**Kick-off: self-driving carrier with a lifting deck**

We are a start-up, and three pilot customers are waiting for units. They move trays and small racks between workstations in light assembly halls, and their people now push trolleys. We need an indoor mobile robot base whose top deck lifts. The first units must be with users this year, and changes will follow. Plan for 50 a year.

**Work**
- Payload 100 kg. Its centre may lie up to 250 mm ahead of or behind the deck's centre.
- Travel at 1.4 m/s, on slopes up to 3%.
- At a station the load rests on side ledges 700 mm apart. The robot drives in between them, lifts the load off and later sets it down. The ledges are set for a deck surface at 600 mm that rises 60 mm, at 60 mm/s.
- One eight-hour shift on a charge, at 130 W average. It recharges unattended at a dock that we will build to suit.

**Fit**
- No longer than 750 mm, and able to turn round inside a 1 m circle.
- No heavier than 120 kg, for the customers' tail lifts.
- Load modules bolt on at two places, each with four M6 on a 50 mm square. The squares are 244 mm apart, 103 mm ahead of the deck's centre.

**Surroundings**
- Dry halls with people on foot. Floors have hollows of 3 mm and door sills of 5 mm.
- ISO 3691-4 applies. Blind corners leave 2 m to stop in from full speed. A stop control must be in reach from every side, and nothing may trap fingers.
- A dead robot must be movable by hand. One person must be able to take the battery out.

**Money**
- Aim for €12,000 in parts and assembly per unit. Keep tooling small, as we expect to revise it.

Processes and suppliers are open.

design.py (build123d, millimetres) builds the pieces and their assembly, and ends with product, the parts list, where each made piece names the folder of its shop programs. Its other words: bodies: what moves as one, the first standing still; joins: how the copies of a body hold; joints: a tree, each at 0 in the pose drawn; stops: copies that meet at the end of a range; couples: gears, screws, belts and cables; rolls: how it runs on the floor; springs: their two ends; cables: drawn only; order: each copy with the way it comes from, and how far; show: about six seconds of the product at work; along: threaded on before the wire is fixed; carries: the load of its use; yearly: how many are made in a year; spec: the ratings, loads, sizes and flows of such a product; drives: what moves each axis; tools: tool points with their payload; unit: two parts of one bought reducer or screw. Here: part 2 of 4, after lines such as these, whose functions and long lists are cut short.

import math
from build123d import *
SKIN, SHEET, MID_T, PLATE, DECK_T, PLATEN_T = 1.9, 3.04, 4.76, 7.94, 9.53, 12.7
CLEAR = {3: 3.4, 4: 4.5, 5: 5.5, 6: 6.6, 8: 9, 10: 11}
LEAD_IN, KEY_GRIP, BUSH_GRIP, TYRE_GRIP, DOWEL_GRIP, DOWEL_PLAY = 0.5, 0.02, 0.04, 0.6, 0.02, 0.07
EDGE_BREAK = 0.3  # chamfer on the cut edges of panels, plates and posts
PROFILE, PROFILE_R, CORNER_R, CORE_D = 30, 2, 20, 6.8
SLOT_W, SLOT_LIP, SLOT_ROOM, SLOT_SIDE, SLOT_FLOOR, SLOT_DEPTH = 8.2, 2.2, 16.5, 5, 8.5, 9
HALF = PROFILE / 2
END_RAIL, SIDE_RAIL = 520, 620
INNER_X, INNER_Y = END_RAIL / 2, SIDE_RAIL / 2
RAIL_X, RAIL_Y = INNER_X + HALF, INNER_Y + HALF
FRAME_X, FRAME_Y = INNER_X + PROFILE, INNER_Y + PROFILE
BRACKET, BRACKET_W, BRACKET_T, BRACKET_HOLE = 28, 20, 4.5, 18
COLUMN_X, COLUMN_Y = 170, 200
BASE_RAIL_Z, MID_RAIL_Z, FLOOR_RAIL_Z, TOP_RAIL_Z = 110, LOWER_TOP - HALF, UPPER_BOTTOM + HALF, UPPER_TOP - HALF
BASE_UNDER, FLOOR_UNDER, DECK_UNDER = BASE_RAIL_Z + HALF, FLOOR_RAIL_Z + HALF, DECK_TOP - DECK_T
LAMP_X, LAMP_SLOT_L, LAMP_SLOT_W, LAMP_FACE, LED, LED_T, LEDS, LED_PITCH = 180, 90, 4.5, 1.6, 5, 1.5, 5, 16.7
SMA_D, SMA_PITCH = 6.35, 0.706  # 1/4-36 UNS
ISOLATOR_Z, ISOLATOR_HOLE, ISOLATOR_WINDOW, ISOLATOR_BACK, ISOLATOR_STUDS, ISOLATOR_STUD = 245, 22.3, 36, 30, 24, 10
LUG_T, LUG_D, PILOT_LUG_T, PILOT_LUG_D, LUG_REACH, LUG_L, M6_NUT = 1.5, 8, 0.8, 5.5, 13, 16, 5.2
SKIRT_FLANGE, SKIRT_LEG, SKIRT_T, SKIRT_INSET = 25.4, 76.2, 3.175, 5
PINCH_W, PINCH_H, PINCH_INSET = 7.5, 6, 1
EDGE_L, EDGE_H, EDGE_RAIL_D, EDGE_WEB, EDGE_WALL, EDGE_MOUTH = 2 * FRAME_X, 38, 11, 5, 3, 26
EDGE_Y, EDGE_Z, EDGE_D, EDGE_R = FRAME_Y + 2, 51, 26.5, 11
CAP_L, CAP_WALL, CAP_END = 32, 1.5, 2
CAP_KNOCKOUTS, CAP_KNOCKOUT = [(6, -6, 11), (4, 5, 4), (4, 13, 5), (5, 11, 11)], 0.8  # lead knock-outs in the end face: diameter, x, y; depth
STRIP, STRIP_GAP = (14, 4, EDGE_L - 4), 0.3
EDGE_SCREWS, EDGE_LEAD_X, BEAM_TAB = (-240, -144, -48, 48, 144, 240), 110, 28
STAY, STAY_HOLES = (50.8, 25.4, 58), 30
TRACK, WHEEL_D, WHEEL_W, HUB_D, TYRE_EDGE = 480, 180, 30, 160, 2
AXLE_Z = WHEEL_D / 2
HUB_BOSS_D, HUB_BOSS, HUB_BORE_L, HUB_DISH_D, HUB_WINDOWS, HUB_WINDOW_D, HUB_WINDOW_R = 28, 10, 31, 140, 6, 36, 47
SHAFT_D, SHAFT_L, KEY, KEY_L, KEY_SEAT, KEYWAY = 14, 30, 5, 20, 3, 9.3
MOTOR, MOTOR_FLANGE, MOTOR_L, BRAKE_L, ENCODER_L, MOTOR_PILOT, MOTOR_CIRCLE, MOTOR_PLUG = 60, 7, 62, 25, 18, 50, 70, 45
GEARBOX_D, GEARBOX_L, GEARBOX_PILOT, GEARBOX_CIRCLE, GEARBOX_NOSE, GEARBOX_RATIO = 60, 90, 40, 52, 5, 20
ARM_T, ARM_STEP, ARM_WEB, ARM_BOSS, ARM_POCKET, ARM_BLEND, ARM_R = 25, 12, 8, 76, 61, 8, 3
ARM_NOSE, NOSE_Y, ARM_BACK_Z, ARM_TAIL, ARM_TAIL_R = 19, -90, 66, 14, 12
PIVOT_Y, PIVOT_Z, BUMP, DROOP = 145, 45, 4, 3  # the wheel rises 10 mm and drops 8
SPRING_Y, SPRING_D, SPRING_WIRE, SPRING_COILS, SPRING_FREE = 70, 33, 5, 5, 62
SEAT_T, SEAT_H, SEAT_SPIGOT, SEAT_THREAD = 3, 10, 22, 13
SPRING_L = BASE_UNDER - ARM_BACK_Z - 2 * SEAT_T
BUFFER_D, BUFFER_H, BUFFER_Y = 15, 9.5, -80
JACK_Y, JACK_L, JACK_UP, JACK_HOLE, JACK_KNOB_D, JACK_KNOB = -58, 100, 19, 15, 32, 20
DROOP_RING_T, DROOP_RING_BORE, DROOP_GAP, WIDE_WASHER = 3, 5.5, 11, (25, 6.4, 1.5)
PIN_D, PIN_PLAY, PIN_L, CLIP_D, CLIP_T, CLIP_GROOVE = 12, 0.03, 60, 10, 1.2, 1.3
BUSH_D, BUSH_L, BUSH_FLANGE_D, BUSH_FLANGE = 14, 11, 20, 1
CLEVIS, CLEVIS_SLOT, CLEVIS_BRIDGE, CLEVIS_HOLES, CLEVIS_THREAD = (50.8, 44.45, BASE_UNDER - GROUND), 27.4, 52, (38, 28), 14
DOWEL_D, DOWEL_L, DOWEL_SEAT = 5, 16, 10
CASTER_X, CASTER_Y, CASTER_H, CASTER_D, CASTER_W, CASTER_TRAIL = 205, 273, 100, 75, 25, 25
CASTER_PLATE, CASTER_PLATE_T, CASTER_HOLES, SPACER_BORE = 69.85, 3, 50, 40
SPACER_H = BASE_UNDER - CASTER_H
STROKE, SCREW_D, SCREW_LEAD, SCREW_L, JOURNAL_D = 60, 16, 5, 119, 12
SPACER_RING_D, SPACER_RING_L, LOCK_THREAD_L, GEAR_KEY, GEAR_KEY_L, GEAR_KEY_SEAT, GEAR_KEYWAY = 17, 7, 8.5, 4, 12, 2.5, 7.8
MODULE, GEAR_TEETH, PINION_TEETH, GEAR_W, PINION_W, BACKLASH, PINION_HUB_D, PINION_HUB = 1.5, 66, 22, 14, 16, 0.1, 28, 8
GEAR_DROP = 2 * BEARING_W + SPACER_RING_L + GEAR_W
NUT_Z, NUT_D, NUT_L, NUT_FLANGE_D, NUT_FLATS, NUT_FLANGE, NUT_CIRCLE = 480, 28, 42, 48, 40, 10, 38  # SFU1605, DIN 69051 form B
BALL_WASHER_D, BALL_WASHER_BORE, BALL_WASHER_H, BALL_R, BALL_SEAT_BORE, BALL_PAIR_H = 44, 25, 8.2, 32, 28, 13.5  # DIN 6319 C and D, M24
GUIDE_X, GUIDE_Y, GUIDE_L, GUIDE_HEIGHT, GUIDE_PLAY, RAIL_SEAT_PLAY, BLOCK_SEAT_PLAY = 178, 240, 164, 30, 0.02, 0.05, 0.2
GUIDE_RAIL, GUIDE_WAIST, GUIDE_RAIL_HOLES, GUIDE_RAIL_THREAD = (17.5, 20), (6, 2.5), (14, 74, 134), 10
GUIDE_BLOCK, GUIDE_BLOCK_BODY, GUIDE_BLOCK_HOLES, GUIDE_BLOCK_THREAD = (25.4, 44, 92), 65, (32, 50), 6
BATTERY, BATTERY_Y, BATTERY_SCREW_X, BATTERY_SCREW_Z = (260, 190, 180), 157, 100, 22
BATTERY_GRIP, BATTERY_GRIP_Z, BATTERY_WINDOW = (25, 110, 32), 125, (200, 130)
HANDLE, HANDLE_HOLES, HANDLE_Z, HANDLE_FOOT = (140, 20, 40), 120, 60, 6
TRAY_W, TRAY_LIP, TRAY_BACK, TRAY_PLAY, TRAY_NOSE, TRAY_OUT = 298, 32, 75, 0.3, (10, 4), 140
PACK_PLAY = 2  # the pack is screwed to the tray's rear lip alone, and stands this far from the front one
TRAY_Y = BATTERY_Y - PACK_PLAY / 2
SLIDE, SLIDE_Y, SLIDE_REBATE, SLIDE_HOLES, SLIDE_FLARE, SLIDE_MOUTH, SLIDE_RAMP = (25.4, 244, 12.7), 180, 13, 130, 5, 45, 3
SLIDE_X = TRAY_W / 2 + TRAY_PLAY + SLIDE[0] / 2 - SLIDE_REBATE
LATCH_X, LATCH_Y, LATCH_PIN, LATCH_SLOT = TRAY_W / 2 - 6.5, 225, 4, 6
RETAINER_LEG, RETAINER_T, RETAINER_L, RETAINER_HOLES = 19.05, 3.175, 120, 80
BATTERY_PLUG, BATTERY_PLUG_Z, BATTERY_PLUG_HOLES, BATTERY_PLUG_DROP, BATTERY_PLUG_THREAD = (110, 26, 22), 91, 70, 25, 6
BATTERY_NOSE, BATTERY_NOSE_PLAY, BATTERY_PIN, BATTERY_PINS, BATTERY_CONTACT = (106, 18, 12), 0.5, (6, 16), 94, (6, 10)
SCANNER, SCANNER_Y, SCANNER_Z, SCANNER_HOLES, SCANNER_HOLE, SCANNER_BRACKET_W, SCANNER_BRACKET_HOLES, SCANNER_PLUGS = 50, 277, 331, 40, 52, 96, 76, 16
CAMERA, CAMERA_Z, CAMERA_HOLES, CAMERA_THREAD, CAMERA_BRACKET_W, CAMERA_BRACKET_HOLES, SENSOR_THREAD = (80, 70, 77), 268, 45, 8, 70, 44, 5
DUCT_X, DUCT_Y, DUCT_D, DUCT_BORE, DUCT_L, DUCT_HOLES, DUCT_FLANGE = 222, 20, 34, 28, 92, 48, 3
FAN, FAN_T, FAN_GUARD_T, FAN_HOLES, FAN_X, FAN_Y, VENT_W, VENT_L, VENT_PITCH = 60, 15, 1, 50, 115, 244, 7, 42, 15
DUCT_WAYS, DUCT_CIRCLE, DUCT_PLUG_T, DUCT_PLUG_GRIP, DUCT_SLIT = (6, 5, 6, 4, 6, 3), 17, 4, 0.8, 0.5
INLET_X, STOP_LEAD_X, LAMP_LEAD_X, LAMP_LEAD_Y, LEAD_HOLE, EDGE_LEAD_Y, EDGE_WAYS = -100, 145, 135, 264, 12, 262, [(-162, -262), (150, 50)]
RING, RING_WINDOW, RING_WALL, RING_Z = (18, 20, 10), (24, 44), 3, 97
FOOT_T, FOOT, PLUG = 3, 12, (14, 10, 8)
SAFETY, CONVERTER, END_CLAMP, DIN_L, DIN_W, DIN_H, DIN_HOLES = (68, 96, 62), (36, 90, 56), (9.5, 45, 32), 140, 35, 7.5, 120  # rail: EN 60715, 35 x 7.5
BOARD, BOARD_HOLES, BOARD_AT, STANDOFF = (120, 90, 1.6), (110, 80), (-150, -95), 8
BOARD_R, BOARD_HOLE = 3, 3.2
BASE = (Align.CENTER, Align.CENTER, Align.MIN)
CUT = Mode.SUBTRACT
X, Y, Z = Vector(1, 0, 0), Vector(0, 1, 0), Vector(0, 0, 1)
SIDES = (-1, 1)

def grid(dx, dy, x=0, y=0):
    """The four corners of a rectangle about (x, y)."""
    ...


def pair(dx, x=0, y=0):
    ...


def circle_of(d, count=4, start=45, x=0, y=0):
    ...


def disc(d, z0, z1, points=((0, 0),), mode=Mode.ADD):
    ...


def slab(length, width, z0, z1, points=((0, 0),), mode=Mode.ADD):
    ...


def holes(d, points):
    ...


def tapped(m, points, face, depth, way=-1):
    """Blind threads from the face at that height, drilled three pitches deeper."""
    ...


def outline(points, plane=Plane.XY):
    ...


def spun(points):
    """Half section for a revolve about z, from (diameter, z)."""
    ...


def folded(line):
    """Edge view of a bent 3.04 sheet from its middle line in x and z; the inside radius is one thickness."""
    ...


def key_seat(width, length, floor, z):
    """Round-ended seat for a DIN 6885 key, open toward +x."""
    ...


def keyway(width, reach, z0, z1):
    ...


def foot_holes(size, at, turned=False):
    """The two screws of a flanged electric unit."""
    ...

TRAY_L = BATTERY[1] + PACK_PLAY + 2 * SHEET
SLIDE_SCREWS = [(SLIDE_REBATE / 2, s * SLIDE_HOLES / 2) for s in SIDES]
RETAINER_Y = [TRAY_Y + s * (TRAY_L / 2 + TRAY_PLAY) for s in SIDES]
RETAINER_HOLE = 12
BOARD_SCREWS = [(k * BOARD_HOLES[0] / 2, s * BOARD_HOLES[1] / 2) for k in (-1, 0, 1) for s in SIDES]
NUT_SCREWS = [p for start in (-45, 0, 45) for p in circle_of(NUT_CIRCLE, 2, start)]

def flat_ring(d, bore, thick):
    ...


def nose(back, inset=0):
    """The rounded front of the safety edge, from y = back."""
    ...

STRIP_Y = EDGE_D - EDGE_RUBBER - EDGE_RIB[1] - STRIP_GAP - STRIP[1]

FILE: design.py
def make_edge_cap():
    """A soft boot over the ends of rail, rubber and strip; it folds with the nose, so the edge switches under it too."""
    with BuildPart() as part:
        extrude(nose(-CAP_WALL, -CAP_WALL), CAP_L)
        fillet(part.edges().group_by(Axis.Z)[-1], CAP_END)
        extrude(nose(0), CAP_L - CAP_END, mode=CUT)
        for d, x, y in CAP_KNOCKOUTS:
            disc(d, CAP_L - CAP_KNOCKOUT, CAP_L, [(x, y)], CUT)
    return part.part


def make_switch_strip():
    width, thick, length = STRIP
    with BuildPart() as part:
        slab(width, thick, -length / 2, length / 2, [(0, STRIP_Y + thick / 2)])
    return part.part


BEAM_LINE = [(SHEET / 2 - INNER_X, BEAM_TAB), (SHEET / 2 - INNER_X, SHEET / 2), (INNER_X - SHEET / 2, SHEET / 2), (INNER_X - SHEET / 2, BEAM_TAB)]


def bent_beam():
    with BuildPart() as part:
        extrude(folded(BEAM_LINE), EDGE_H / 2, both=True)
        holes(CLEAR[5], [(x, 0) for x in EDGE_SCREWS])
        holes(LEAD_HOLE, [(-EDGE_LEAD_X, 0)])
        with Locations(*[Plane.YZ.location * Pos(s * EDGE_H / 4, EDGE_Y - RAIL_Y) for s in SIDES]):
            Hole(CLEAR[6] / 2)
    return part.part


def make_bumper_beam():
    with BuildPart() as part:
        add(bent_beam())
        chamfer(part.faces().filter_by(Plane.XZ).edges(), EDGE_BREAK)
    return part.part


STAY_Y = EDGE_Y - SHEET - STAY[1] / 2


def make_bumper_stay():
    """Hangs under the end rail and backs the middle of the beam; y runs outward."""
    width, depth, height = STAY
    with BuildPart() as part:
        slab(width, depth, -height / 2, height / 2)
        holes(CLEAR[6], pair(STAY_HOLES, 0, RAIL_Y - STAY_Y))
    return part.part


# Drive units

def hub_profile():
    c, top = LEAD_IN, HUB_BOSS + WHEEL_W
    return [(SHAFT_D + 2 * c, 0), (HUB_BOSS_D - 2 * c, 0), (HUB_BOSS_D, c), (HUB_BOSS_D, HUB_BOSS), (HUB_D, HUB_BOSS), (HUB_D, top - 1), (HUB_D - 2, top), (HUB_DISH_D + 2 * c, top),
            (HUB_DISH_D, top - c), (HUB_DISH_D, HUB_BORE_L), (SHAFT_D, HUB_BORE_L), (SHAFT_D, c)]


def make_wheel_hub():
    with BuildPart() as part:
        revolve(spun(hub_profile()), Axis.Z)
        holes(HUB_WINDOW_D, circle_of(2 * HUB_WINDOW_R, HUB_WINDOWS, 0))
        keyway(KEY, KEYWAY, 0, HUB_BORE_L)
    return part.part


def tyre_profile():
    c, top, bore = TYRE_EDGE, HUB_BOSS + WHEEL_W, HUB_D - TYRE_GRIP
    return [(bore, HUB_BOSS), (WHEEL_D - 2 * c, HUB_BOSS), (WHEEL_D, HUB_BOSS + c), (WHEEL_D, top - c), (WHEEL_D - 2 * c, top), (bore, top)]


def make_tyre():
    with BuildPart() as part:
        revolve(spun(tyre_profile()), Axis.Z)
    return part.part


def arm_section(hand):
    """hand: 1 on the right, -1 on the left, where y points down."""
    r, back, tail = ARM_BOSS / 2, ARM_BACK_Z - AXLE_Z, (PIVOT_Y + ARM_TAIL, PIVOT_Z - ARM_TAIL - AXLE_Z)
    turn = math.atan2(tail[1], tail[0]) - math.acos(r / math.hypot(*tail))
    with BuildSketch() as sketch:
        Circle(r)
        RectangleRounded(-NOSE_Y, ARM_NOSE, ARM_R, align=(Align.MAX, Align.CENTER))
        add(outline([(r * math.cos(turn), r * math.sin(turn)), tail, (tail[0], back), (0, back)]))
        fillet([v for v in sketch.vertices() if abs(math.hypot(v.X, v.Y) - r) < 0.01 and abs(v.Y) > 1 and v.Y > back - 1], ARM_BLEND)
        fillet(sketch.vertices().group_by(Axis.X)[-1], ARM_TAIL_R)
        if hand < 0:
            mirror(about=Plane.XZ, mode=Mode.REPLACE)
    return sketch.sketch


JACK_HOLE_Y = JACK_Y - 1


def swing_arm(hand):
    """x runs rearward from the axle, z outward. The gearbox's boss stands out toward the wheel, which leaves room for the spring beside the tyre.
    The spring sits on its flat back; the nose plays between the bump buffer above and the droop ring below."""
    face = ARM_T / 2
    with BuildPart() as part:
        extrude(arm_section(hand), face, dir=Z, both=True)
        disc(ARM_BOSS, face, face + ARM_STEP)
        disc(ARM_POCKET, -face, face + ARM_STEP - ARM_WEB, mode=CUT)
        holes(GEARBOX_PILOT, [(0, 0)])
        holes(BUSH_D, [(PIVOT_Y, hand * (PIVOT_Z - AXLE_Z))])
        chamfer([e for e in part.edges().filter_by(GeomType.CIRCLE) if abs(e.radius - BUSH_D / 2) < 0.01], LEAD_IN)
        holes(CLEAR[5], circle_of(GEARBOX_CIRCLE))
        with Locations(Plane.XZ.location * Pos(JACK_HOLE_Y, 0)):
            Hole(JACK_HOLE / 2)
        with Locations(Plane((SPRING_Y, hand * (ARM_BACK_Z - AXLE_Z), 0), z_dir=Y * hand)):
            tapped(6, [(0, 0)], 0, SEAT_THREAD)
    return part.part


def make_left_swing_arm():
    return swing_arm(-1)


def make_right_swing_arm():
    return swing_arm(1)


def make_suspension_spring():
    return flat_ring(SPRING_D, SPRING_D - 2 * SPRING_WIRE, SPRING_L)


def spring_seat_profile():
    return [(CLEAR[6], 0), (SPRING_D, 0), (SPRING_D, SEAT_T), (SEAT_SPIGOT, SEAT_T), (SEAT_SPIGOT, SEAT_H - 2), (SEAT_SPIGOT - 4, SEAT_H), (CLEAR[6], SEAT_H)]


def make_spring_seat():
    with BuildPart() as part:
        revolve(spun(spring_seat_profile()), Axis.Z)
    return part.part


def make_droop_ring():
    """It is stretched onto the jack screw, and so keeps its washer down on the nuts."""
    return flat_ring(WIDE_WASHER[0], DROOP_RING_BORE, DROOP_RING_T)


def make_pivot_clevis():
    """Hangs from z = 0."""
    width, length, height = CLEVIS
    with BuildPart() as part:
        slab(width, length, -height, 0)
        slab(CLEVIS_SLOT, length, -height, -CLEVIS_BRIDGE, mode=CUT)
        with Locations(Plane.YZ.location * Pos(0, PIVOT_Z - BASE_UNDER)):
            Hole(PIN_D / 2)
        tapped(6, grid(*CLEVIS_HOLES), 0, CLEVIS_THREAD)
        disc(DOWEL_D - DOWEL_GRIP, -DOWEL_SEAT - 1, 0, pair(CLEVIS_HOLES[0]), CUT)
    return part.part


PIN_GROOVE = CLEVIS[0] / 2 + 0.2


def pin_profile():
    d, end, c = PIN_D - PIN_PLAY, PIN_L / 2, 0.8
    half = [(d, PIN_GROOVE), (CLIP_D, PIN_GROOVE), (CLIP_D, PIN_GROOVE + CLIP_GROOVE), (d, PIN_GROOVE + CLIP_GROOVE), (d, end - c), (d - 2 * c, end), (0, end)]
    return [(u, -z) for u, z in reversed(half)] + half


def make_pivot_pin():
    with BuildPart() as part:
        revolve(spun(pin_profile()), Axis.Z)
    return part.part


def make_caster_spacer():
    with BuildPart() as part:
        slab(CASTER_PLATE, CASTER_PLATE, 0, SPACER_H)
        holes(SPACER_BORE, [(0, 0)])
        holes(CLEAR[6], grid(CASTER_HOLES, CASTER_HOLES))
    return part.part


# Battery bay, sensor brackets, ducts and board

TRAY_LINE = [((SHEET - TRAY_L) / 2, TRAY_LIP), ((SHEET - TRAY_L) / 2, SHEET / 2), ((TRAY_L - SHEET) / 2, SHEET / 2), ((TRAY_L - SHEET) / 2, TRAY_BACK)]
TRAY_SCREWS = pair(2 * BATTERY_SCREW_X, 0, BATTERY_SCREW_Z) + pair(HANDLE_HOLES, 0, HANDLE_Z)


def make_battery_tray():
    """x runs rearward. The lips are narrower than the floor, whose edges run under the slides.
    The latch's pin rides in the long slot and stops the pack while its weight is still over the base plate."""
    edge, (nose_l, nose_w) = TRAY_L / 2 - 3 * SHEET, TRAY_NOSE
    with BuildPart() as part:
        extrude(folded(TRAY_LINE), TRAY_W / 2, both=True)
        slab(2 * TRAY_L, TRAY_W - BATTERY[0], 0, TRAY_BACK, [(s * (edge + TRAY_L), t * TRAY_W / 2) for s in SIDES for t in SIDES], CUT)
        with BuildSketch():
            for t in SIDES:
                add(outline([(-edge, t * TRAY_W / 2), (-edge, t * (TRAY_W / 2 - nose_w)), (nose_l - edge, t * TRAY_W / 2)][::t]))
            with Locations((LATCH_Y - TRAY_Y - (TRAY_OUT - LATCH_SLOT) / 2 - LATCH_PIN / 2, -LATCH_X)):
                SlotCenterToCenter(TRAY_OUT, LATCH_SLOT)
        extrude(amount=SHEET, mode=CUT)
        with Locations(*[Plane.YZ.offset(TRAY_L / 2).location * Pos(*p) for p in TRAY_SCREWS]):
            Hole(CLEAR[6] / 2, SHEET)
    return part.part


def slide_lines():
    """The inner edge seen from above as (x, y), and the rebate's roof seen from the side as (y, z); both open toward the ends."""
    width, length, _ = SLIDE
    ends = [(-length / 2, 1), (SLIDE_MOUTH - length / 2, 0), (length / 2 - SLIDE_MOUTH, 0), (length / 2, 1)]
    return [(k * (SLIDE_REBATE + SLIDE_FLARE) - width / 2, y) for y, k in ends], [(y, SHEET + TRAY_PLAY + k * SLIDE_RAMP) for y, k in ends]


SLIDE_LATCHES = [(LATCH_X - SLIDE_X, s * (LATCH_Y - SLIDE_Y)) for s in SIDES]


def make_battery_slide():
    """Alike at both ends, so one piece serves both sides."""
    (width, length, height), (edge, roof) = SLIDE, slide_lines()
    with BuildPart() as part:
        extrude(outline([(width / 2, -length / 2), (width / 2, length / 2), *edge[::-1]]), height)
        extrude(outline([(-length / 2, 0), (length / 2, 0), *roof[::-1]], Plane.YZ.offset(-width / 2)), SLIDE_REBATE, mode=CUT)
        holes(CLEAR[5], SLIDE_SCREWS)
        holes(8, SLIDE_LATCHES)
    return part.part


def battery_angle(foot, leg, leg_holes=()):
    with BuildPart() as part:
        with BuildSketch():
            Rectangle(foot, RETAINER_T, align=Align.MIN)
            Rectangle(RETAINER_T, leg, align=Align.MIN)
        extrude(amount=RETAINER_L / 2, both=True)
        with Locations(*[Plane.XZ.location * Pos(RETAINER_HOLE, s * RETAINER_HOLES / 2) for s in SIDES]):
            Hole(CLEAR[5] / 2)
        for across, high in leg_holes:
            with Locations(Plane.YZ.location * Pos(high, across)):
                Hole(CLEAR[4] / 2)
    return part.part


def make_battery_retainer():
    return battery_angle(RETAINER_LEG, RETAINER_LEG)


BATTERY_STOP_HOLES = pair(BATTERY_PLUG_HOLES, 0, BATTERY_PLUG_Z - BATTERY_PLUG_DROP)


def make_battery_stop():
    """Carries the plug and sets how deep it mates. It is tall enough to meet the handle, so a pack that is turned round can't go home."""
    return battery_angle(SKIRT_FLANGE, SKIRT_LEG, BATTERY_STOP_HOLES)


SCANNER_OUT, SCANNER_UP = INNER_Y - SCANNER_Y, MID_RAIL_Z - SCANNER_Z
SCANNER_LINE = [(SHEET / 2, SCANNER_UP + 12), (SHEET / 2, -SHEET / 2), (SCANNER_OUT + SCANNER / 2, -SHEET / 2)]
SCANNER_SCREWS = [(SCANNER_OUT, s * SCANNER_HOLES / 2) for s in SIDES]


def make_scanner_bracket():
    """x runs inward from the rail; the scanner stands on z = 0."""
    with BuildPart() as part:
        extrude(folded(SCANNER_LINE), SCANNER_BRACKET_W / 2, both=True)
        holes(CLEAR[3], SCANNER_SCREWS)
        with Locations(*[Plane.YZ.location * Pos(s * SCANNER_BRACKET_HOLES / 2, SCANNER_UP) for s in SIDES]):
            Hole(CLEAR[6] / 2)
    return part.part


CAMERA_BACK, CAMERA_DOWN = 46.5, MID_RAIL_Z - HALF - CAMERA_Z
CAMERA_Y = COLUMN_Y + CAMERA_BACK + SHEET
CAMERA_LINE = [(-12, -SHEET / 2), (CAMERA_BACK + SHEET / 2, -SHEET / 2), (CAMERA_BACK + SHEET / 2, -CAMERA_DOWN - 12)]


def make_camera_bracket():
    """x runs forward from the cross rail's slot; it hangs from z = 0."""
    with BuildPart() as part:
        extrude(folded(CAMERA_LINE), CAMERA_BRACKET_W / 2, both=True)
        holes(CLEAR[6], [(0, s * CAMERA_BRACKET_HOLES / 2) for s in SIDES])
        with Locations(*[Plane.YZ.location * Pos(s * CAMERA_HOLES / 2, -CAMERA_DOWN) for s in SIDES]):
            Hole(CLEAR[5] / 2)
    return part.part


def make_cable_duct():
    with BuildPart() as part:
        with BuildSketch():
            SlotOverall(DUCT_HOLES + 14, DUCT_D + 6, rotation=90)
        extrude(amount=DUCT_FLANGE)
        revolve(spun([(0, -DUCT_L), (DUCT_D - 2, -DUCT_L), (DUCT_D, 1 - DUCT_L), (DUCT_D, 0), (0, 0)]), Axis.Z)
        holes(DUCT_BORE, [(0, 0)])
        fillet([e for e in part.edges().filter_by(GeomType.CIRCLE) if abs(e.radius - DUCT_BORE / 2) < 0.01], 1)
        holes(CLEAR[4], [(0, s * DUCT_HOLES / 2) for s in SIDES])
    return part.part


def make_duct_plug():
    """Slit to take leads that have their plugs on; the duct's bore closes it round them and takes their pull."""
    with BuildPart() as part:
        with BuildSketch():
            Circle((DUCT_BORE + DUCT_PLUG_GRIP) / 2)
            for d, way in zip(DUCT_WAYS, PolarLocations(DUCT_CIRCLE / 2, len(DUCT_WAYS)).local_locations):
                with Locations(way):
                    Circle(d / 2, mode=CUT)
                    Rectangle(DUCT_CIRCLE, DUCT_SLIT, align=(Align.MIN, Align.CENTER), mode=CUT)
        extrude(amount=DUCT_PLUG_T)
    return part.part


def make_power_board():
    with BuildPart() as part:
        with BuildSketch():
            RectangleRounded(BOARD[0], BOARD[1], BOARD_R)
        extrude(amount=BOARD[2])
        holes(BOARD_HOLE, BOARD_SCREWS)
    return part.part


# Standard parts

CAP_HEAD = {4: (7, 3), 5: (8.5, 4), 6: (10, 5), 8: (13, 6)}  # ISO 4762: head, key
BUTTON_HEAD = {5: (9.5, 3), 6: (10.5, 4)}  # ISO 7380: head, key
SUNK_KEY = {4: 2.5, 5: 3, 8: 5}  # ISO 10642
PAN_HEAD = {3: (5.6, 2.4), 4: (8, 3.1), 5: (9.5, 3.7)}  # ISO 7045: head, height


def shank(m, length):
    tip = min(0.12 * m, 0.6)
    return [(0, -length), (m - 2 * tip, -length), (m, tip - length)]


def socket(key, z0, z1):
    with BuildSketch(Plane.XY.offset(z0)) as sketch:
        RegularPolygon(key / 2, 6, major_radius=False)
    extrude(sketch.sketch, z1 - z0, mode=CUT)

def make_cap_screw(m, length):
    head, key = CAP_HEAD[m]
    with BuildPart() as part:
        revolve(spun([*shank(m, length), (m, 0), (head, 0), (head, 0.9 * m), (0.9 * head, m), (0, m)]), Axis.Z)
        socket(key, 0.45 * m, m)
    return part.part


def make_pan_screw(m, length):
    head, height = PAN_HEAD[m]
    with BuildPart() as part:
        revolve(spun([*shank(m, length), (m, 0), (head, 0), (head, height), (0, height)]), Axis.Z)
        fillet(part.edges().group_by(Axis.Z)[-1], 0.6 * height)
        slab(0.5 * head, 0.11 * head, 0.4 * height, height, mode=CUT)
        slab(0.11 * head, 0.5 * head, 0.4 * height, height, mode=CUT)
    return part.part


def make_button_screw(m, length):
    (head, key), height = BUTTON_HEAD[m], 0.55 * m
    with BuildPart() as part:
        with BuildSketch(Plane.XZ):
            with BuildLine():
                Polyline((0.38 * m, height), (0, height), *[(d / 2, z) for d, z in shank(m, length)], (m / 2, 0), (head / 2, 0), (head / 2, 0.15 * height))
                RadiusArc((head / 2, 0.15 * height), (0.38 * m, height), -0.8 * m)
            make_face()
        revolve(axis=Axis.Z)
        socket(key, 0.4 * height, height)
    return part.part


def make_sunk_screw(m, length):
    head = 2.24 * m
    with BuildPart() as part:
        revolve(spun([*shank(m, length), (m, (m - head) / 2), (head, 0), (0, 0)]), Axis.Z)
        socket(SUNK_KEY[m], -0.44 * m, 0)
    return part.part


def make_set_screw():
    with BuildPart() as part:
        revolve(spun([*shank(4, 6), (4, 0), (0, 0)]), Axis.Z)
        socket(2, -2.3, 0)
    return part.part


def make_dowel(d, length):
    with BuildPart() as part:
        disc(d, 0, length)
        chamfer(part.edges().filter_by(GeomType.CIRCLE), 0.1 * d)
    return part.part


def make_jack_screw():
    """It hangs through the arm's nose and carries the droop ring. Screwed up, it lifts the drive wheel off the floor, so that a dead robot rolls on its castors."""
    with BuildPart() as part:
        revolve(spun([*shank(6, JACK_L), (6, 0), (14, 0), (14, JACK_KNOB / 2), (JACK_KNOB_D, JACK_KNOB / 2), (JACK_KNOB_D, JACK_KNOB), (0, JACK_KNOB)]), Axis.Z)
        disc(10, 0, JACK_KNOB, circle_of(JACK_KNOB_D + 3, 6), CUT)
    return part.part


def make_battery_latch():
    """Its sprung pin is bevelled toward +x, so the tray lifts it on the way in; the knob lifts it to let the pack out."""
    tip, nose_end = TRAY_PLAY - SLIDE[2], SHEET + 2 * TRAY_PLAY - SLIDE[2]
    with BuildPart() as part:
        revolve(spun([(0, tip), (LATCH_PIN, tip), (LATCH_PIN, nose_end), (8, nose_end), (8, 0), (12, 0), (12, 12), (16, 16), (16, 22), (0, 22)]), Axis.Z)
        extrude(outline([(-LATCH_PIN / 4, tip), (LATCH_PIN / 2, tip), (LATCH_PIN / 2, tip + SHEET)], Plane.XZ), LATCH_PIN, both=True, mode=CUT)
    return part.part


def make_battery_handle():
    length, width, height = HANDLE
    with BuildPart() as part:
        with BuildSketch(Plane.XZ) as sketch:
            Rectangle(length, height, align=(Align.CENTER, Align.MIN))
            Rectangle(2 * HANDLE_HOLES - length, height - 10, align=(Align.CENTER, Align.MIN), mode=CUT)
            fillet([v for v in sketch.vertices() if v.Y > 1], 8)
        extrude(amount=width / 2, both=True)
        holes(CLEAR[6], pair(HANDLE_HOLES))
        disc(11, HANDLE_FOOT, height, pair(HANDLE_HOLES), CUT)
    return part.part


def ball_ring(bore, outer, level):
    """Half section between a level and the sphere on which the washer and its seat swivel."""
    centre = BALL_WASHER_H - math.sqrt(BALL_R ** 2 - BALL_WASHER_BORE ** 2 / 4)
    inner, middle, rim = [(d / 2, centre + math.sqrt(BALL_R ** 2 - d ** 2 / 4)) for d in (bore, (bore + outer) / 2, outer)]
    with BuildSketch(Plane.XZ) as sketch:
        with BuildLine():
            ThreePointArc(inner, middle, rim)
            Polyline(rim, (outer / 2, level), (bore / 2, level), inner)
        make_face()
    return sketch.sketch


def make_spherical_washer():
    with BuildPart() as part:
        revolve(ball_ring(BALL_WASHER_BORE, BALL_WASHER_D, 0), Axis.Z)
    return part.part


def make_spherical_seat():
    with BuildPart() as part:
        revolve(ball_ring(BALL_SEAT_BORE, BALL_WASHER_D, BALL_PAIR_H), Axis.Z)
    return part.part


def make_nut(m, flats, height, collar=0):
    with BuildPart() as part:
        with BuildSketch():
            RegularPolygon(flats / 2, 6, major_radius=False)
        extrude(amount=height)
        if collar:
            disc(flats - 1, height, height + collar)
        holes(m, [(0, 0)])
    return part.part


NUT_DEEP = 7


def make_slot_nut(m):
    """z = 0 is the face of the profile; the slot runs along y."""
    half = [(3.9, -0.4), (3.9, -SLOT_LIP), (7.8, -SLOT_LIP), (7.8, -4.8), (5.6, -NUT_DEEP)]
    with BuildPart() as part:
        extrude(outline(half + [(-x, z) for x, z in reversed(half)], Plane.XZ), 7, both=True)
        holes(m, [(0, 0)])
    return part.part


def make_angle_bracket():
    rib = 2.5
    with BuildPart() as part:
        extrude(outline([(0, 0), (BRACKET, 0), (BRACKET, BRACKET_T), (BRACKET_T, BRACKET), (0, BRACKET)], Plane.XZ), BRACKET_W / 2, both=True)
        slab(BRACKET, BRACKET_W - 2 * rib, BRACKET_T, BRACKET, [(BRACKET_T + BRACKET / 2, 0)], CUT)
        with Locations((BRACKET_HOLE, 0), Plane.YZ.location * Pos(0, BRACKET_HOLE)):
            Hole(CLEAR[6] / 2)
    return part.part


def make_key(width, length):
    """DIN 6885 A, lying along z with its underside on x = 0."""
    with BuildPart() as part:
        extrude(key_seat(width, length, 0, 0), width)
    return part.part


def make_circlip():
    with BuildPart() as part:
        disc(20, 0, CLIP_T)
        holes(CLIP_D, [(0, 0)])
        extrude(outline([(0, -3.6), (10, -5.2), (10, 5.2), (0, 3.6)]), CLIP_T, mode=CUT)
    return part.part


def make_pivot_bush():
    with BuildPart() as part:
        revolve(spun([(PIN_D, -BUSH_L), (BUSH_D - 0.6, -BUSH_L), (BUSH_D + BUSH_GRIP, 0.8 - BUSH_L), (BUSH_D + BUSH_GRIP, 0), (BUSH_FLANGE_D, 0), (BUSH_FLANGE_D, BUSH_FLANGE), (PIN_D, BUSH_FLANGE)]), Axis.Z)
    return part.part


def make_bump_buffer():
    with BuildPart() as part:
        disc(BUFFER_D, 0, BUFFER_H)
        disc(6, -7, 0)
    return part.part


def make_lead_bush(d, length):
    """A soft sleeve, 0.2 over its hole, whose flange lies on z = 0. It is slit, and goes round a lead whose plug has passed the bare hole."""
    with BuildPart() as part:
        revolve(spun([(d - 2.4, -length), (d - 0.6, -length), (d + 0.2, 1 - length), (d + 0.2, 0), (d + 3, 0), (d + 3, 1.5), (d - 2.4, 1.5)]), Axis.Z)
        slab(d, DUCT_SLIT, -length, 1.5, [(d / 2, 0)], CUT)
    return part.part


def make_standoff():
    with BuildPart() as part:
        with BuildSketch():
            RegularPolygon(2.75, 6, major_radius=False)
        extrude(amount=STANDOFF)
        disc(3, -6, 0)
        disc(3, 2, STANDOFF, mode=CUT)
    return part.part


# Bought drive parts, with shafts toward +z from the mounting face and with sockets and keys toward +x

MOTOR_SHAFT = SHAFT_D - 0.01
MOTOR_KEY_Z, OUTPUT_KEY_Z = 17, GEARBOX_NOSE + SHAFT_L / 2
BRAKE_PLUG, ENCODER_PLUG = MOTOR_L + BRAKE_L / 2, MOTOR_L + BRAKE_L + ENCODER_L / 2


def motor_section(z):
    with BuildSketch(Plane.XY.offset(z)) as sketch:
        Rectangle(MOTOR, MOTOR)
        chamfer(sketch.vertices(), 19)
    return sketch.sketch


def make_servo_stator():
    with BuildPart() as part:
        with BuildSketch():
            RectangleRounded(MOTOR, MOTOR, 4)
        extrude(amount=-MOTOR_FLANGE)
        extrude(motor_section(-MOTOR_L), MOTOR_L)
        disc(MOTOR_PILOT - 0.03, 0, 3)
        disc(33, 6 - MOTOR_L, -12, mode=CUT)
        holes(SHAFT_D + 0.05, [(0, 0)])
        holes(CLEAR[5], circle_of(MOTOR_CIRCLE))
        slab(10, 18, -MOTOR_PLUG - 8, 8 - MOTOR_PLUG, [(MOTOR / 2 + 5, 0)])
    return part.part


def make_servo_rotor():
    with BuildPart() as part:
        revolve(spun([(0, -ENCODER_PLUG), (MOTOR_SHAFT, -ENCODER_PLUG), (MOTOR_SHAFT, SHAFT_L - 0.8), (MOTOR_SHAFT - 1.6, SHAFT_L), (0, SHAFT_L)]), Axis.Z)
        disc(32, 6.2 - MOTOR_L, -12.2)
        disc(42, -MOTOR_L - 10, -MOTOR_L - 6)
        extrude(key_seat(KEY - KEY_GRIP, KEY_L, SHAFT_D / 2 - KEY_SEAT, MOTOR_KEY_Z), KEY, mode=CUT)
    return part.part


def make_servo_brake():
    with BuildPart() as part:
        extrude(motor_section(-MOTOR_L), -BRAKE_L)
        disc(44, -MOTOR_L - 10.3, -MOTOR_L - 5.7, mode=CUT)
        holes(SHAFT_D + 1, [(0, 0)])
        slab(10, 12, -BRAKE_PLUG - 5, 5 - BRAKE_PLUG, [(MOTOR / 2 + 5, 0)])
    return part.part


def make_servo_encoder():
    top = -MOTOR_L - BRAKE_L
    with BuildPart() as part:
        extrude(motor_section(top), -ENCODER_L)
        disc(SHAFT_D + 1, -ENCODER_PLUG - 1, top, mode=CUT)
        slab(10, 16, -ENCODER_PLUG - 6, 6 - ENCODER_PLUG, [(MOTOR / 2 + 5, 0)])
    return part.part


def make_gearbox_housing():
    with BuildPart() as part:
        with BuildSketch(Plane.XY.offset(-GEARBOX_L)):
            RectangleRounded(MOTOR, MOTOR, 4)
        extrude(amount=28)
        disc(GEARBOX_D, -GEARBOX_L, 0)
        disc(GEARBOX_PILOT - 0.03, 0, 3)
        revolve(spun([(0, 3), (17.05, 3), (17.05, -22), (48, -22), (48, -54), (26.05, -54), (26.05, 3.5 - GEARBOX_L), (MOTOR_PILOT, 3.5 - GEARBOX_L), (MOTOR_PILOT, -GEARBOX_L), (0, -GEARBOX_L)]), Axis.Z, mode=CUT)
        disc(5, -12, 0, circle_of(GEARBOX_CIRCLE), CUT)
        disc(5, -GEARBOX_L, 12 - GEARBOX_L, circle_of(MOTOR_CIRCLE), CUT)
    return part.part


def make_gearbox_output():
    end = GEARBOX_NOSE + SHAFT_L
    with BuildPart() as part:
        revolve(spun([(0, -40), (46, -40), (46, -22.2), (17, -22.2), (17, GEARBOX_NOSE), (MOTOR_SHAFT, GEARBOX_NOSE), (MOTOR_SHAFT, end - 0.8), (MOTOR_SHAFT - 1.6, end), (0, end)]), Axis.Z)
        extrude(key_seat(KEY - KEY_GRIP, KEY_L, SHAFT_D / 2 - KEY_SEAT, OUTPUT_KEY_Z), KEY, mode=CUT)
        disc(5, end - 14, end, mode=CUT)
    return part.part


def make_gearbox_input():
    mouth = 4 - GEARBOX_L
    with BuildPart() as part:
        revolve(spun([(0, -40.2), (10, -40.2), (10, -50), (30, -50), (30, -53.8), (26, -53.8), (26, mouth), (SHAFT_D + 1, mouth), (SHAFT_D, mouth + 0.5), (SHAFT_D, mouth + 27), (0, mouth + 27)]), Axis.Z)
        keyway(KEY, KEYWAY, mouth, mouth + 27)
    return part.part


def make_caster_plate():
    """Hangs from z = 0."""
    with BuildPart() as part:
        with BuildSketch():
            RectangleRounded(CASTER_PLATE, CASTER_PLATE, 6)
        extrude(amount=-CASTER_PLATE_T)
        disc(48, -8, -CASTER_PLATE_T)
        disc(12, -16.2, -8)
        disc(20, -19, -16.2)
        holes(CLEAR[6], grid(CASTER_HOLES, CASTER_HOLES))
    return part.part


def make_caster_fork():
    axle, outer, inner = CASTER_D / 2 - CASTER_H, CASTER_W / 2 + 4, CASTER_W / 2 + 1
    with BuildPart() as part:
        with BuildSketch(Plane.YZ) as sketch:
            add(outline([(-19, -14), (19, -14), (CASTER_TRAIL + 11, axle - 10), (CASTER_TRAIL - 11, axle - 10)]))
            fillet(sketch.vertices().group_by(Axis.Y)[0], 7)
        extrude(amount=outer, both=True)
        slab(2 * inner, CASTER_H, -CASTER_H, -16, mode=CUT)
        disc(52, -16, -8.05)
        holes(12.1, [(0, 0)])
        with Locations(Plane.YZ.location * Pos(CASTER_TRAIL, axle)):
            Cylinder(4, 2 * outer + 3)
            Cylinder(7, 2 * inner)
            Cylinder(8, CASTER_W + 0.2, mode=CUT)
            Cylinder(4, CASTER_W + 0.2)
    return part.part


def make_caster_wheel():
    with BuildPart() as part:
        Cylinder(CASTER_D / 2, CASTER_W)
        fillet(part.edges().filter_by(GeomType.CIRCLE), 4)
        for s in SIDES:
            revolve(spun([(22, s * CASTER_W / 2), (26, s * 6), (52, s * 6), (56, s * CASTER_W / 2)]), Axis.Z, mode=CUT)
        holes(8.06, [(0, 0)])
    return part.part


GEAR_KEY_Z = GEAR_W / 2 - GEAR_DROP


def make_ball_screw():
    journal, end = JOURNAL_D - 0.005, 0.5 - GEAR_DROP
    with BuildPart() as part:
        revolve(spun([*shank(10, LOCK_THREAD_L - end), (10, end), (journal - 1, end), (journal, end + 0.5), (journal, 0), (SCREW_D, 0), (SCREW_D, SCREW_L - 1), (SCREW_D - 2, SCREW_L), (0, SCREW_L)]), Axis.Z)
        extrude(key_seat(GEAR_KEY - KEY_GRIP, GEAR_KEY_L, JOURNAL_D / 2 - GEAR_KEY_SEAT, GEAR_KEY_Z), GEAR_KEY, mode=CUT)
    return part.part


def make_ball_nut():
    with BuildPart() as part:
        disc(NUT_FLANGE_D, 0, NUT_FLANGE)
        slab(NUT_FLANGE_D, NUT_FLATS, 0, NUT_FLANGE, mode=Mode.INTERSECT)
        disc(NUT_D - 0.03, NUT_FLANGE, NUT_L)
        holes(SCREW_D + 0.1, [(0, 0)])
        holes(CLEAR[5], NUT_SCREWS)
    return part.part


def guide_rail_section(play=0):
    (high, wide), (waist, deep) = GUIDE_RAIL, GUIDE_WAIST
    middle = GUIDE_HEIGHT - high / 2
    with BuildSketch() as sketch:
        with Locations((middle, 0)):
            Rectangle(high + 2 * play, wide + 2 * play)
        with Locations(*[(middle, s * wide / 2) for s in SIDES]):
            Rectangle(waist - 2 * play, 2 * (deep - play), mode=CUT)
    return sketch.sketch


def make_guide_rail():
    with BuildPart() as part:
        extrude(guide_rail_section(), GUIDE_L)
        with Locations(*[Plane((GUIDE_HEIGHT, 0, z), z_dir=X) for z in GUIDE_RAIL_HOLES]):
            Hole(3, GUIDE_RAIL_THREAD)
    return part.part


def make_guide_block():
    """A steel body between two end caps with wipers."""
    depth, width, length = GUIDE_BLOCK
    with BuildPart() as part:
        slab(depth, width, -GUIDE_BLOCK_BODY / 2, GUIDE_BLOCK_BODY / 2, [(depth / 2, 0)])
        slab(depth - 1, width - 1, -length / 2, length / 2, [(depth / 2, 0)])
        extrude(guide_rail_section(GUIDE_PLAY), length, both=True, mode=CUT)
        with Locations(*[Plane((0, y, z), z_dir=-X) for y, z in grid(*GUIDE_BLOCK_HOLES)]):
            Hole(2.5, GUIDE_BLOCK_THREAD)
    return part.part


# Bought electric parts. Panel parts have z = 0 on the panel's outer face.

STOP_D, STOP_BACK, STOP_COLLAR, STOP_HEAD = 30, 24, 6, 17


def make_stop_switch():
    with BuildPart() as part:
        disc(16, -STOP_BACK + 6, 0)
        slab(10, 10, -STOP_BACK, -STOP_BACK + 6)
        disc(27, 0, STOP_COLLAR - 1)
        disc(22, STOP_COLLAR - 1, STOP_COLLAR)
    return part.part


def make_stop_button():
    top = STOP_COLLAR + STOP_HEAD
    with BuildPart() as part:
        disc(STOP_D, STOP_COLLAR, top)
        fillet(part.edges().group_by(Axis.Z)[-1], 2)
        disc(STOP_D - 8, top - 0.5, top, mode=CUT)
        disc(1, STOP_COLLAR, top, circle_of(STOP_D + 0.3, 36), CUT)
    return part.part


def make_reset_button():
    with BuildPart() as part:
        disc(16, -STOP_BACK + 6, 0)
        slab(10, 10, -STOP_BACK, -STOP_BACK + 6)
        disc(20, 0, 3)
        disc(14, 3, 6)
    return part.part


def make_release_switch():
    with BuildPart() as part:
        disc(16, -STOP_BACK + 6, 0)
        slab(10, 10, -STOP_BACK, -STOP_BACK + 6)
        disc(20, 0, 5)
        slab(5, 18, 5, 16)
    return part.part


def make_antenna():
    out, length = 16, 68
    with BuildPart() as part:
        disc(SMA_D, -14, 0)
        disc(12, 0, 4)
        disc(9, 4, out)
        with Locations(Plane((0, -7, out), z_dir=Y)):
            Cone(5.5, 4.5, length - 4.5, align=BASE)
            with Locations((0, 0, length - 4.5)):
                Sphere(4.5)
    return part.part


ISOLATOR_END = -SHEET - ISOLATOR_BACK


def make_isolator():
    with BuildPart() as part:
        disc(44, ISOLATOR_END, -SHEET)
        disc(22, -SHEET, 8)
        slab(6, 20, 8, 20)
        disc(6, ISOLATOR_END - ISOLATOR_STUD, ISOLATOR_END, pair(ISOLATOR_STUDS))
    return part.part


def make_cable_lug(thick, barrel):
    with BuildPart() as part:
        with BuildSketch():
            SlotCenterPoint((LUG_REACH / 2, 0), (0, 0), 11)
        extrude(amount=thick)
        disc(barrel, thick, LUG_L, [(LUG_REACH, 0)])
        holes(6.4, [(0, 0)])
    return part.part


def make_pinch_strip():
    """A frame on the top rails, just inside the deck's edge; a finger under the falling deck presses it first."""
    with BuildPart() as part:
        with BuildSketch():
            for inset, mode in ((PINCH_INSET, Mode.ADD), (PINCH_INSET + PINCH_W, CUT)):
                RectangleRounded(2 * (FRAME_X - inset), 2 * (FRAME_Y - inset), CORNER_R - inset, mode=mode)
        extrude(amount=PINCH_H)
        slab(10, 14, 0, 3, [(-COLUMN_X, -RAIL_Y - 2)])
    return part.part


def make_lamp():
    with BuildPart() as part:
        slab(LAMP_SLOT_L + LED, SLOT_W - 0.4, -SLOT_DEPTH, -LAMP_FACE)
    return part.part


def make_lamp_led():
    with BuildPart() as part:
        slab(LED, LED, 0, LED_T)
        disc(LED - 1, LED_T - 0.3, LED_T, mode=CUT)
    return part.part


def make_scanner():
    with BuildPart() as part:
        with BuildSketch():
            RectangleRounded(SCANNER, SCANNER, 4)
        extrude(amount=30)
        revolve(spun([(0, 30), (49, 30), (49, 44), (46, 44), (42, 68), (45, 68), (45, 73), (41, 75), (0, 75)]), Axis.Z)
        slab(10, 8, 6, 16, pair(SCANNER_PLUGS, 0, SCANNER / 2 + 4))
        disc(3, 0, SENSOR_THREAD, [(0, s * SCANNER_HOLES / 2) for s in SIDES], CUT)
    return part.part


def make_camera():
    """Lens and four infrared lamps look along z; a socket stands on each side."""
    width, height, depth = CAMERA
    with BuildPart() as part:
        with BuildSketch():
            RectangleRounded(width, height, 8)
        extrude(amount=depth)
        disc(22, depth - 1, depth, mode=CUT)
        disc(10, depth - 1, depth, grid(52, 20), CUT)
        slab(width + 2 * PLUG[2], PLUG[0], (depth - PLUG[0]) / 2, (depth + PLUG[0]) / 2)
        disc(5, 0, CAMERA_THREAD, pair(CAMERA_HOLES), CUT)
    return part.part


def row(count, pitch, y=0):
    return [((k - (count - 1) / 2) * pitch, y) for k in range(count)]


DRIVER_PLUGS = dict(zip(("motor", "safety", "encoder", "supply", "bus in", "bus out"), row(3, 34, 28) + row(3, 34, -28)))
FUSE_PLUGS = dict(zip(("shunt", "left", "battery plus", "to contactor", "logic", "battery minus", "from contactor", "lift", "right", "auxiliary"), row(10, 18)))
CONTACTOR_PLUGS = dict(zip(("in", "out", "coil", "mirror"), row(2, 22, 9) + row(2, 22, -12)))
PRECHARGE_PLUGS = dict(zip(("in", "out"), row(2, 50)))
JUNCTION_PLUGS = dict(zip(("first coil", "front edge", "front scanner", "second coil", "mirrors", "feed", "left driver", "right driver", "left brake", "release", "dock",
                           "right brake", "channel A", "rear scanner", "rear edge", "channel B", "spare", "camera"), [(x, y) for x, _ in row(6, 19) for y, _ in row(3, 17)]))
COMPUTER_PLUGS = dict(zip(("supply", "radio", "safety", "rear scanner", "lift", "board", "camera", "imu", "drives", "front scanner"), row(5, 22, -46) + row(5, 22, 46)))
SAFETY_PLUGS = dict(zip(("pinch strip", "front stop", "right stop", "supply", "left stop", "reset", "computer", "rear stop", "channel A", "lift brake", "lift driver", "channel B"),
                        [p for y, _ in row(4, 24) for p in row(3, 20, y)]))
CONVERTER_PLUGS = {"in": (0, -32), "out": (0, 32)}
RADIO_PLUGS = {"data": (-25, 0), "earth": (0, 0), "antenna": (25, 0)}
ONE_PLUG = {"lead": (0, 0)}
BATTERY_LEADS = dict(zip(("plus", "minus", "data", "docked", "charge plus", "pilot", "charge minus"), row(7, 12)))
BATTERY_POLES = [BATTERY_LEADS[name] for name in ("plus", "minus", "charge plus", "charge minus")]


def flanged_unit(size, plugs, fins=0):
    """A case with a screw flange at each end and keyed sockets on top."""
    length, width, height = size
    with BuildPart() as part:
        with BuildSketch():
            RectangleRounded(length + 2 * FOOT, min(width, 40), 3)
        extrude(amount=FOOT_T)
        with BuildSketch():
            RectangleRounded(length, width, 3)
        extrude(amount=height)
        if fins:
            slab(length, 4, height - 8, height, [(0, y) for y, _ in row(fins, 7)], CUT)
        slab(PLUG[0], PLUG[1], height, height + PLUG[2], plugs.values())
        holes(CLEAR[4], foot_holes(size, (0, 0)))
    return part.part


def make_cable_ring():
    """A ring on a post, slit at the top; the leads run through it along x and are tied to it."""
    (length, width, thick), (across, high) = RING, RING_WINDOW
    with BuildPart() as part:
        with BuildSketch():
            RectangleRounded(length + 2 * FOOT, width, 3)
        extrude(amount=FOOT_T)
        slab(thick, thick, 0, RING_Z - high / 2)
        with BuildSketch(Plane.YZ):
            with Locations((0, RING_Z)):
                RectangleRounded(across + 2 * RING_WALL, high + 2 * RING_WALL, 2 * RING_WALL)
                RectangleRounded(across, high, RING_WALL, mode=CUT)
                Rectangle(2, high, align=(Align.CENTER, Align.MIN), mode=CUT)
        extrude(amount=thick / 2, both=True)
        holes(CLEAR[4], foot_holes(RING, (0, 0)))
    return part.part


def rail_unit(size, plugs):
    """A module that clips over the 35 mm rail, whose underside is z = 0."""
    length, width, height = size
    with BuildPart() as part:
        with BuildSketch(Plane.XY.offset(3)):
            RectangleRounded(length, width, 2)
        extrude(amount=height - 3)
        slab(length, DIN_W - 1, 0, DIN_H, mode=CUT)
        slab(length, DIN_W, DIN_H - 1, DIN_H, mode=CUT)
        if plugs:
            slab(PLUG[0], PLUG[1], height, height + PLUG[2], plugs.values())
    return part.part


def make_din_rail():
    half = [(13.5, 0), (13.5, DIN_H - 1), (DIN_W / 2, DIN_H - 1), (DIN_W / 2, DIN_H), (12.5, DIN_H), (12.5, 1)]
    with BuildPart() as part:
        extrude(outline(half + [(-y, z) for y, z in reversed(half)], Plane.YZ), DIN_L / 2, both=True)
        holes(CLEAR[4], pair(DIN_HOLES))
    return part.part


def make_fan():
    with BuildPart() as part:
        with BuildSketch():
            RectangleRounded(FAN, FAN, 4)
            Circle(FAN / 2 - 2, mode=CUT)
            Circle(12)
            with PolarLocations(20, 7):
                Rectangle(19, 5, rotation=25)
        extrude(amount=FAN_T)
        holes(CLEAR[4], grid(FAN_HOLES, FAN_HOLES))
    return part.part


def make_fan_guard():
    with BuildPart() as part:
        with BuildSketch():
            RectangleRounded(FAN, FAN, 4)
            for r in range(FAN // 2 - 2, 0, -7):
                Circle(r, mode=CUT)
                Circle(r - 5)
            with PolarLocations(0, 2, 45, 180):
                Rectangle(FAN, 2)
        extrude(amount=FAN_GUARD_T)
        holes(CLEAR[4], grid(FAN_HOLES, FAN_HOLES))
    return part.part


BATTERY_INSERTS = [(x, z - SHEET) for x, z in TRAY_SCREWS]
BATTERY_PLUG_Y, BATTERY_PLUG_SCREWS = RETAINER_Y[0] - RETAINER_T, pair(BATTERY_PLUG_HOLES, 0, -BATTERY_PLUG_DROP)
BATTERY_NOSE_TIP = BATTERY_Y - BATTERY[1] / 2 - BATTERY_PLUG_Y + BATTERY_NOSE[2]


def make_battery():
    width, length, height = BATTERY
    (deep, wide, high), (nose_l, nose_h, mated), (pin_d, pin_l), play = BATTERY_GRIP, BATTERY_NOSE, BATTERY_PIN, 2 * BATTERY_NOSE_PLAY
    with BuildPart() as part:
        slab(width, length, 0, height)
        fillet(part.edges().filter_by(Axis.X), 5)
        slab(deep, wide, BATTERY_GRIP_Z, BATTERY_GRIP_Z + high, pair(width - deep), CUT)
        with Locations(Plane((0, -length / 2, BATTERY_PLUG_Z - SHEET), x_dir=X, z_dir=Y)):
            slab(nose_l + play, nose_h + play, 0, mated + PACK_PLAY, mode=CUT)
            disc(pin_d + play, 0, mated + pin_l + PACK_PLAY, pair(BATTERY_PINS), CUT)
            disc(BATTERY_CONTACT[0], 0, mated + BATTERY_CONTACT[1] + PACK_PLAY, BATTERY_POLES, CUT)
        with Locations(*[Plane((x, length / 2, z), z_dir=Y) for x, z in BATTERY_INSERTS]):
            Hole(3, 10)
    return part.part


def make_plug_contact():
    """An angled power pin; its lead is crimped into the upright barrel."""
    (_, height, depth), (d, length) = BATTERY_PLUG, BATTERY_CONTACT
    with BuildPart() as part:
        disc(d, -depth / 2, BATTERY_NOSE_TIP + length)
        chamfer(part.edges().group_by(Axis.Z)[-1], 1)
        with Locations(Plane((0, 0, -depth / 2), z_dir=Y)):
            disc(d + 2, -d, height / 2)
    return part.part


def make_battery_plug():
    """z = 0 is the front face of the stop, over whose edge the nose reaches into the pack; the leads leave upward, along y."""
    (length, height, depth), (nose_l, nose_h, _), (pin_d, pin_l), tip = BATTERY_PLUG, BATTERY_NOSE, BATTERY_PIN, BATTERY_NOSE_TIP
    contact = make_plug_contact()
    with BuildPart() as part:
        slab(nose_l, nose_h, 0, tip)
        chamfer(part.edges().group_by(Axis.Z)[-1], 2)
        disc(pin_d, tip, tip + pin_l, pair(BATTERY_PINS))
        chamfer(part.edges().group_by(Axis.Z)[-1], 2)
        slab(length, height, -depth, 0)
        slab(nose_l, 2 * BATTERY_PLUG_DROP, -BATTERY_PLUG_THREAD - 2, 0, [(0, -BATTERY_PLUG_DROP / 2)])
        disc(4, -BATTERY_PLUG_THREAD, 0, BATTERY_PLUG_SCREWS, CUT)
        with Locations(*[(-x, y) for x, y in BATTERY_POLES]):
            add(contact, mode=CUT)
    return part.part


# Placing and order of assembly. Each copy is placed where it is fitted, and named by its piece and number.

PLACES, BODIES, JOINS, PROFILES, WAYS = {}, {}, [], [], {}


def at(point, up=Z, along=None):
    """A place whose z is up and whose x is along."""
    return Plane(Vector(point), x_dir=along or (Y if abs(up.X) > 0.9 else X), z_dir=up).location


def place(piece, where, body="frame"):
    PLACES.setdefault(piece, []).append(where)
    name = f"{piece}-{len(PLACES[piece])}"
    BODIES.setdefault(body, []).append(name)
    return name


def put(copies, way=Z, travel=60):
    return {"put": [copies] if isinstance(copies, str) else list(copies), "from": list(way), "travel": travel}


def group(name, steps, way=Z, travel=60):
    return [{"group": name, "steps": steps}, put("@" + name, way, travel)]


def screw(piece, point, up=Z, body="frame"):
    name = place(f"{piece} with locking patch", at(point, up), body)
    WAYS[name] = {"from": [round(v, 3) for v in up], "travel": int(piece.rpartition("x")[2]) + 2}
    return name


def drive(screws):
    """One step for each direction and length of screw."""
    return [{"put": [s for s in screws if WAYS[s] == way], **way} for k, way in enumerate(WAYS[s] for s in screws) if way not in [WAYS[s] for s in screws[:k]]]


def screws_on(piece, where, points, z, way=1, body="frame"):
    """Steps that drive a pattern of screws, given in the coordinates of a placed piece."""
    return drive([screw(piece, (where * Pos(x, y, z)).position, Plane(where).z_dir * way, body) for x, y in points])


def profile(piece, centre, axis, length, along=None):
    """A length of profile as a sub-assembly, which gathers its slot nuts and brackets."""
    name = place(piece, at(centre, axis, along))
    PROFILES.append({"name": name, "centre": Vector(centre), "axis": axis, "length": length, "nuts": [], "fittings": []})
    return PROFILES[-1]


def profile_under(point, up):
    inside = Vector(point) - up * HALF
    return next(p for p in PROFILES if abs((inside - p["centre"]).dot(p["axis"])) < p["length"] / 2 and (inside - p["centre"]).cross(p["axis"]).length < 1)


def slot_screw(piece, point, up, grip):
    """A screw through grip mm of something, into a slot nut under that point of a profile's face."""
    host = profile_under(point, up)
    size = piece.split()[-1].partition("x")[0]
    host["nuts"].append(place(f"Slot nut {size}", at(point, up, host["axis"].cross(up))))
    return screw(piece, Vector(point) + up * grip, up)


def bracket(point, along, up, opening):
    """Screws an angle bracket to the rail on whose face it lies, and gives the screw that ties it to the member across the rail's end.
    That screw is brought in from the opening."""
    point = Vector(point)
    name = place("Angle bracket", at(point, up, along))
    first = slot_screw("Cap screw M6x12", point + along * BRACKET_HOLE, up, BRACKET_T)
    profile_under(point + along * BRACKET_HOLE, up)["fittings"] += [put(name, up, 30), *drive([first])]
    tie = slot_screw("Cap screw M6x12", point + up * BRACKET_HOLE, along, BRACKET_T)
    WAYS[tie] = {"path": [list(along * BRACKET), list(opening)]}
    return tie


def fitted(member, way, travel):
    steps = [put(member["name"]), {"put": member["nuts"], "from": list(member["axis"]), "travel": member["length"]}]
    member["steps"] = steps
    return group(member["name"].lower().replace("-", " ") + " with nuts", steps, way, travel)


def ring_of_rails(z, up, front="End rail", holes_along=None):
    """Front, left, right and rear rail of one level, each with the screws that tie it to the posts."""
    rails = [profile(front, (0, -RAIL_Y, z), X, END_RAIL, holes_along), *[profile("Side rail", (s * RAIL_X, 0, z), Y, SIDE_RAIL) for s in SIDES], profile("End rail", (0, RAIL_Y, z), X, END_RAIL)]
    for rail, out in zip(rails, (-Y, -X, X, Y)):
        rail["ties"] = [bracket(rail["centre"] + rail["axis"] * (s * rail["length"] / 2) + up * HALF, rail["axis"] * -s, up, out * 40) for s in SIDES]
    return rails


def posts(piece, z0, z1):
    turns = {(1, 1): X, (-1, 1): Y, (-1, -1): -X, (1, -1): -Y}
    return [profile(piece, (sx * RAIL_X, sy * RAIL_Y, (z0 + z1) / 2), Z, z1 - z0, turns[sx, sy]) for sy in SIDES for sx in SIDES]


def bottom_frame(corner_posts, rails):
    front, left, right, rear = rails
    steps = fitted(front, Z, 60)
    for k, (s, side) in enumerate(zip(SIDES, (left, right))):
        steps += fitted(corner_posts[k], X * s, 40) + drive([front["ties"][k]]) + fitted(side, Y, 40) + drive([side["ties"][0]])
        steps += fitted(corner_posts[k + 2], Y, 40) + drive([side["ties"][1]])
    return steps + fitted(rear, Y, 60) + drive(rear["ties"])


def plate_screws(piece, points, z, grip):
    return drive([slot_screw(piece, (x, y, z), Z, grip) for x, y in points])


def lead_bushes(piece, host, points, up):
    bushes = [place(piece, at(point, up)) for point in points]
    JOINS.extend([bush, host, "press"] for bush in bushes)
    return [put(bushes, up, 25)]


def unit_on(piece, size, where, turned, z):
    """A flanged electric unit and its two screws."""
    spot = at((*where, z), Z, Y if turned else X)
    return [put(place(piece, spot), Z, 80), *screws_on("Cap screw M4x10", spot, foot_holes(size, (0, 0)), FOOT_T)]


def servo(where, case, rotor):
    """Steps for a motor with its key."""
    parts = [place(piece, where, case) for piece in ("Servo stator", "Servo brake", "Servo encoder")] + [place("Servo rotor", where, rotor)]
    key = place("Key 5x5x20", where * Pos(SHAFT_D / 2 - KEY_SEAT, 0, MOTOR_KEY_Z), rotor)
    JOINS.append([key, parts[-1], "press"])
    return [put(parts), put(key, Plane(where).x_dir, 10)]
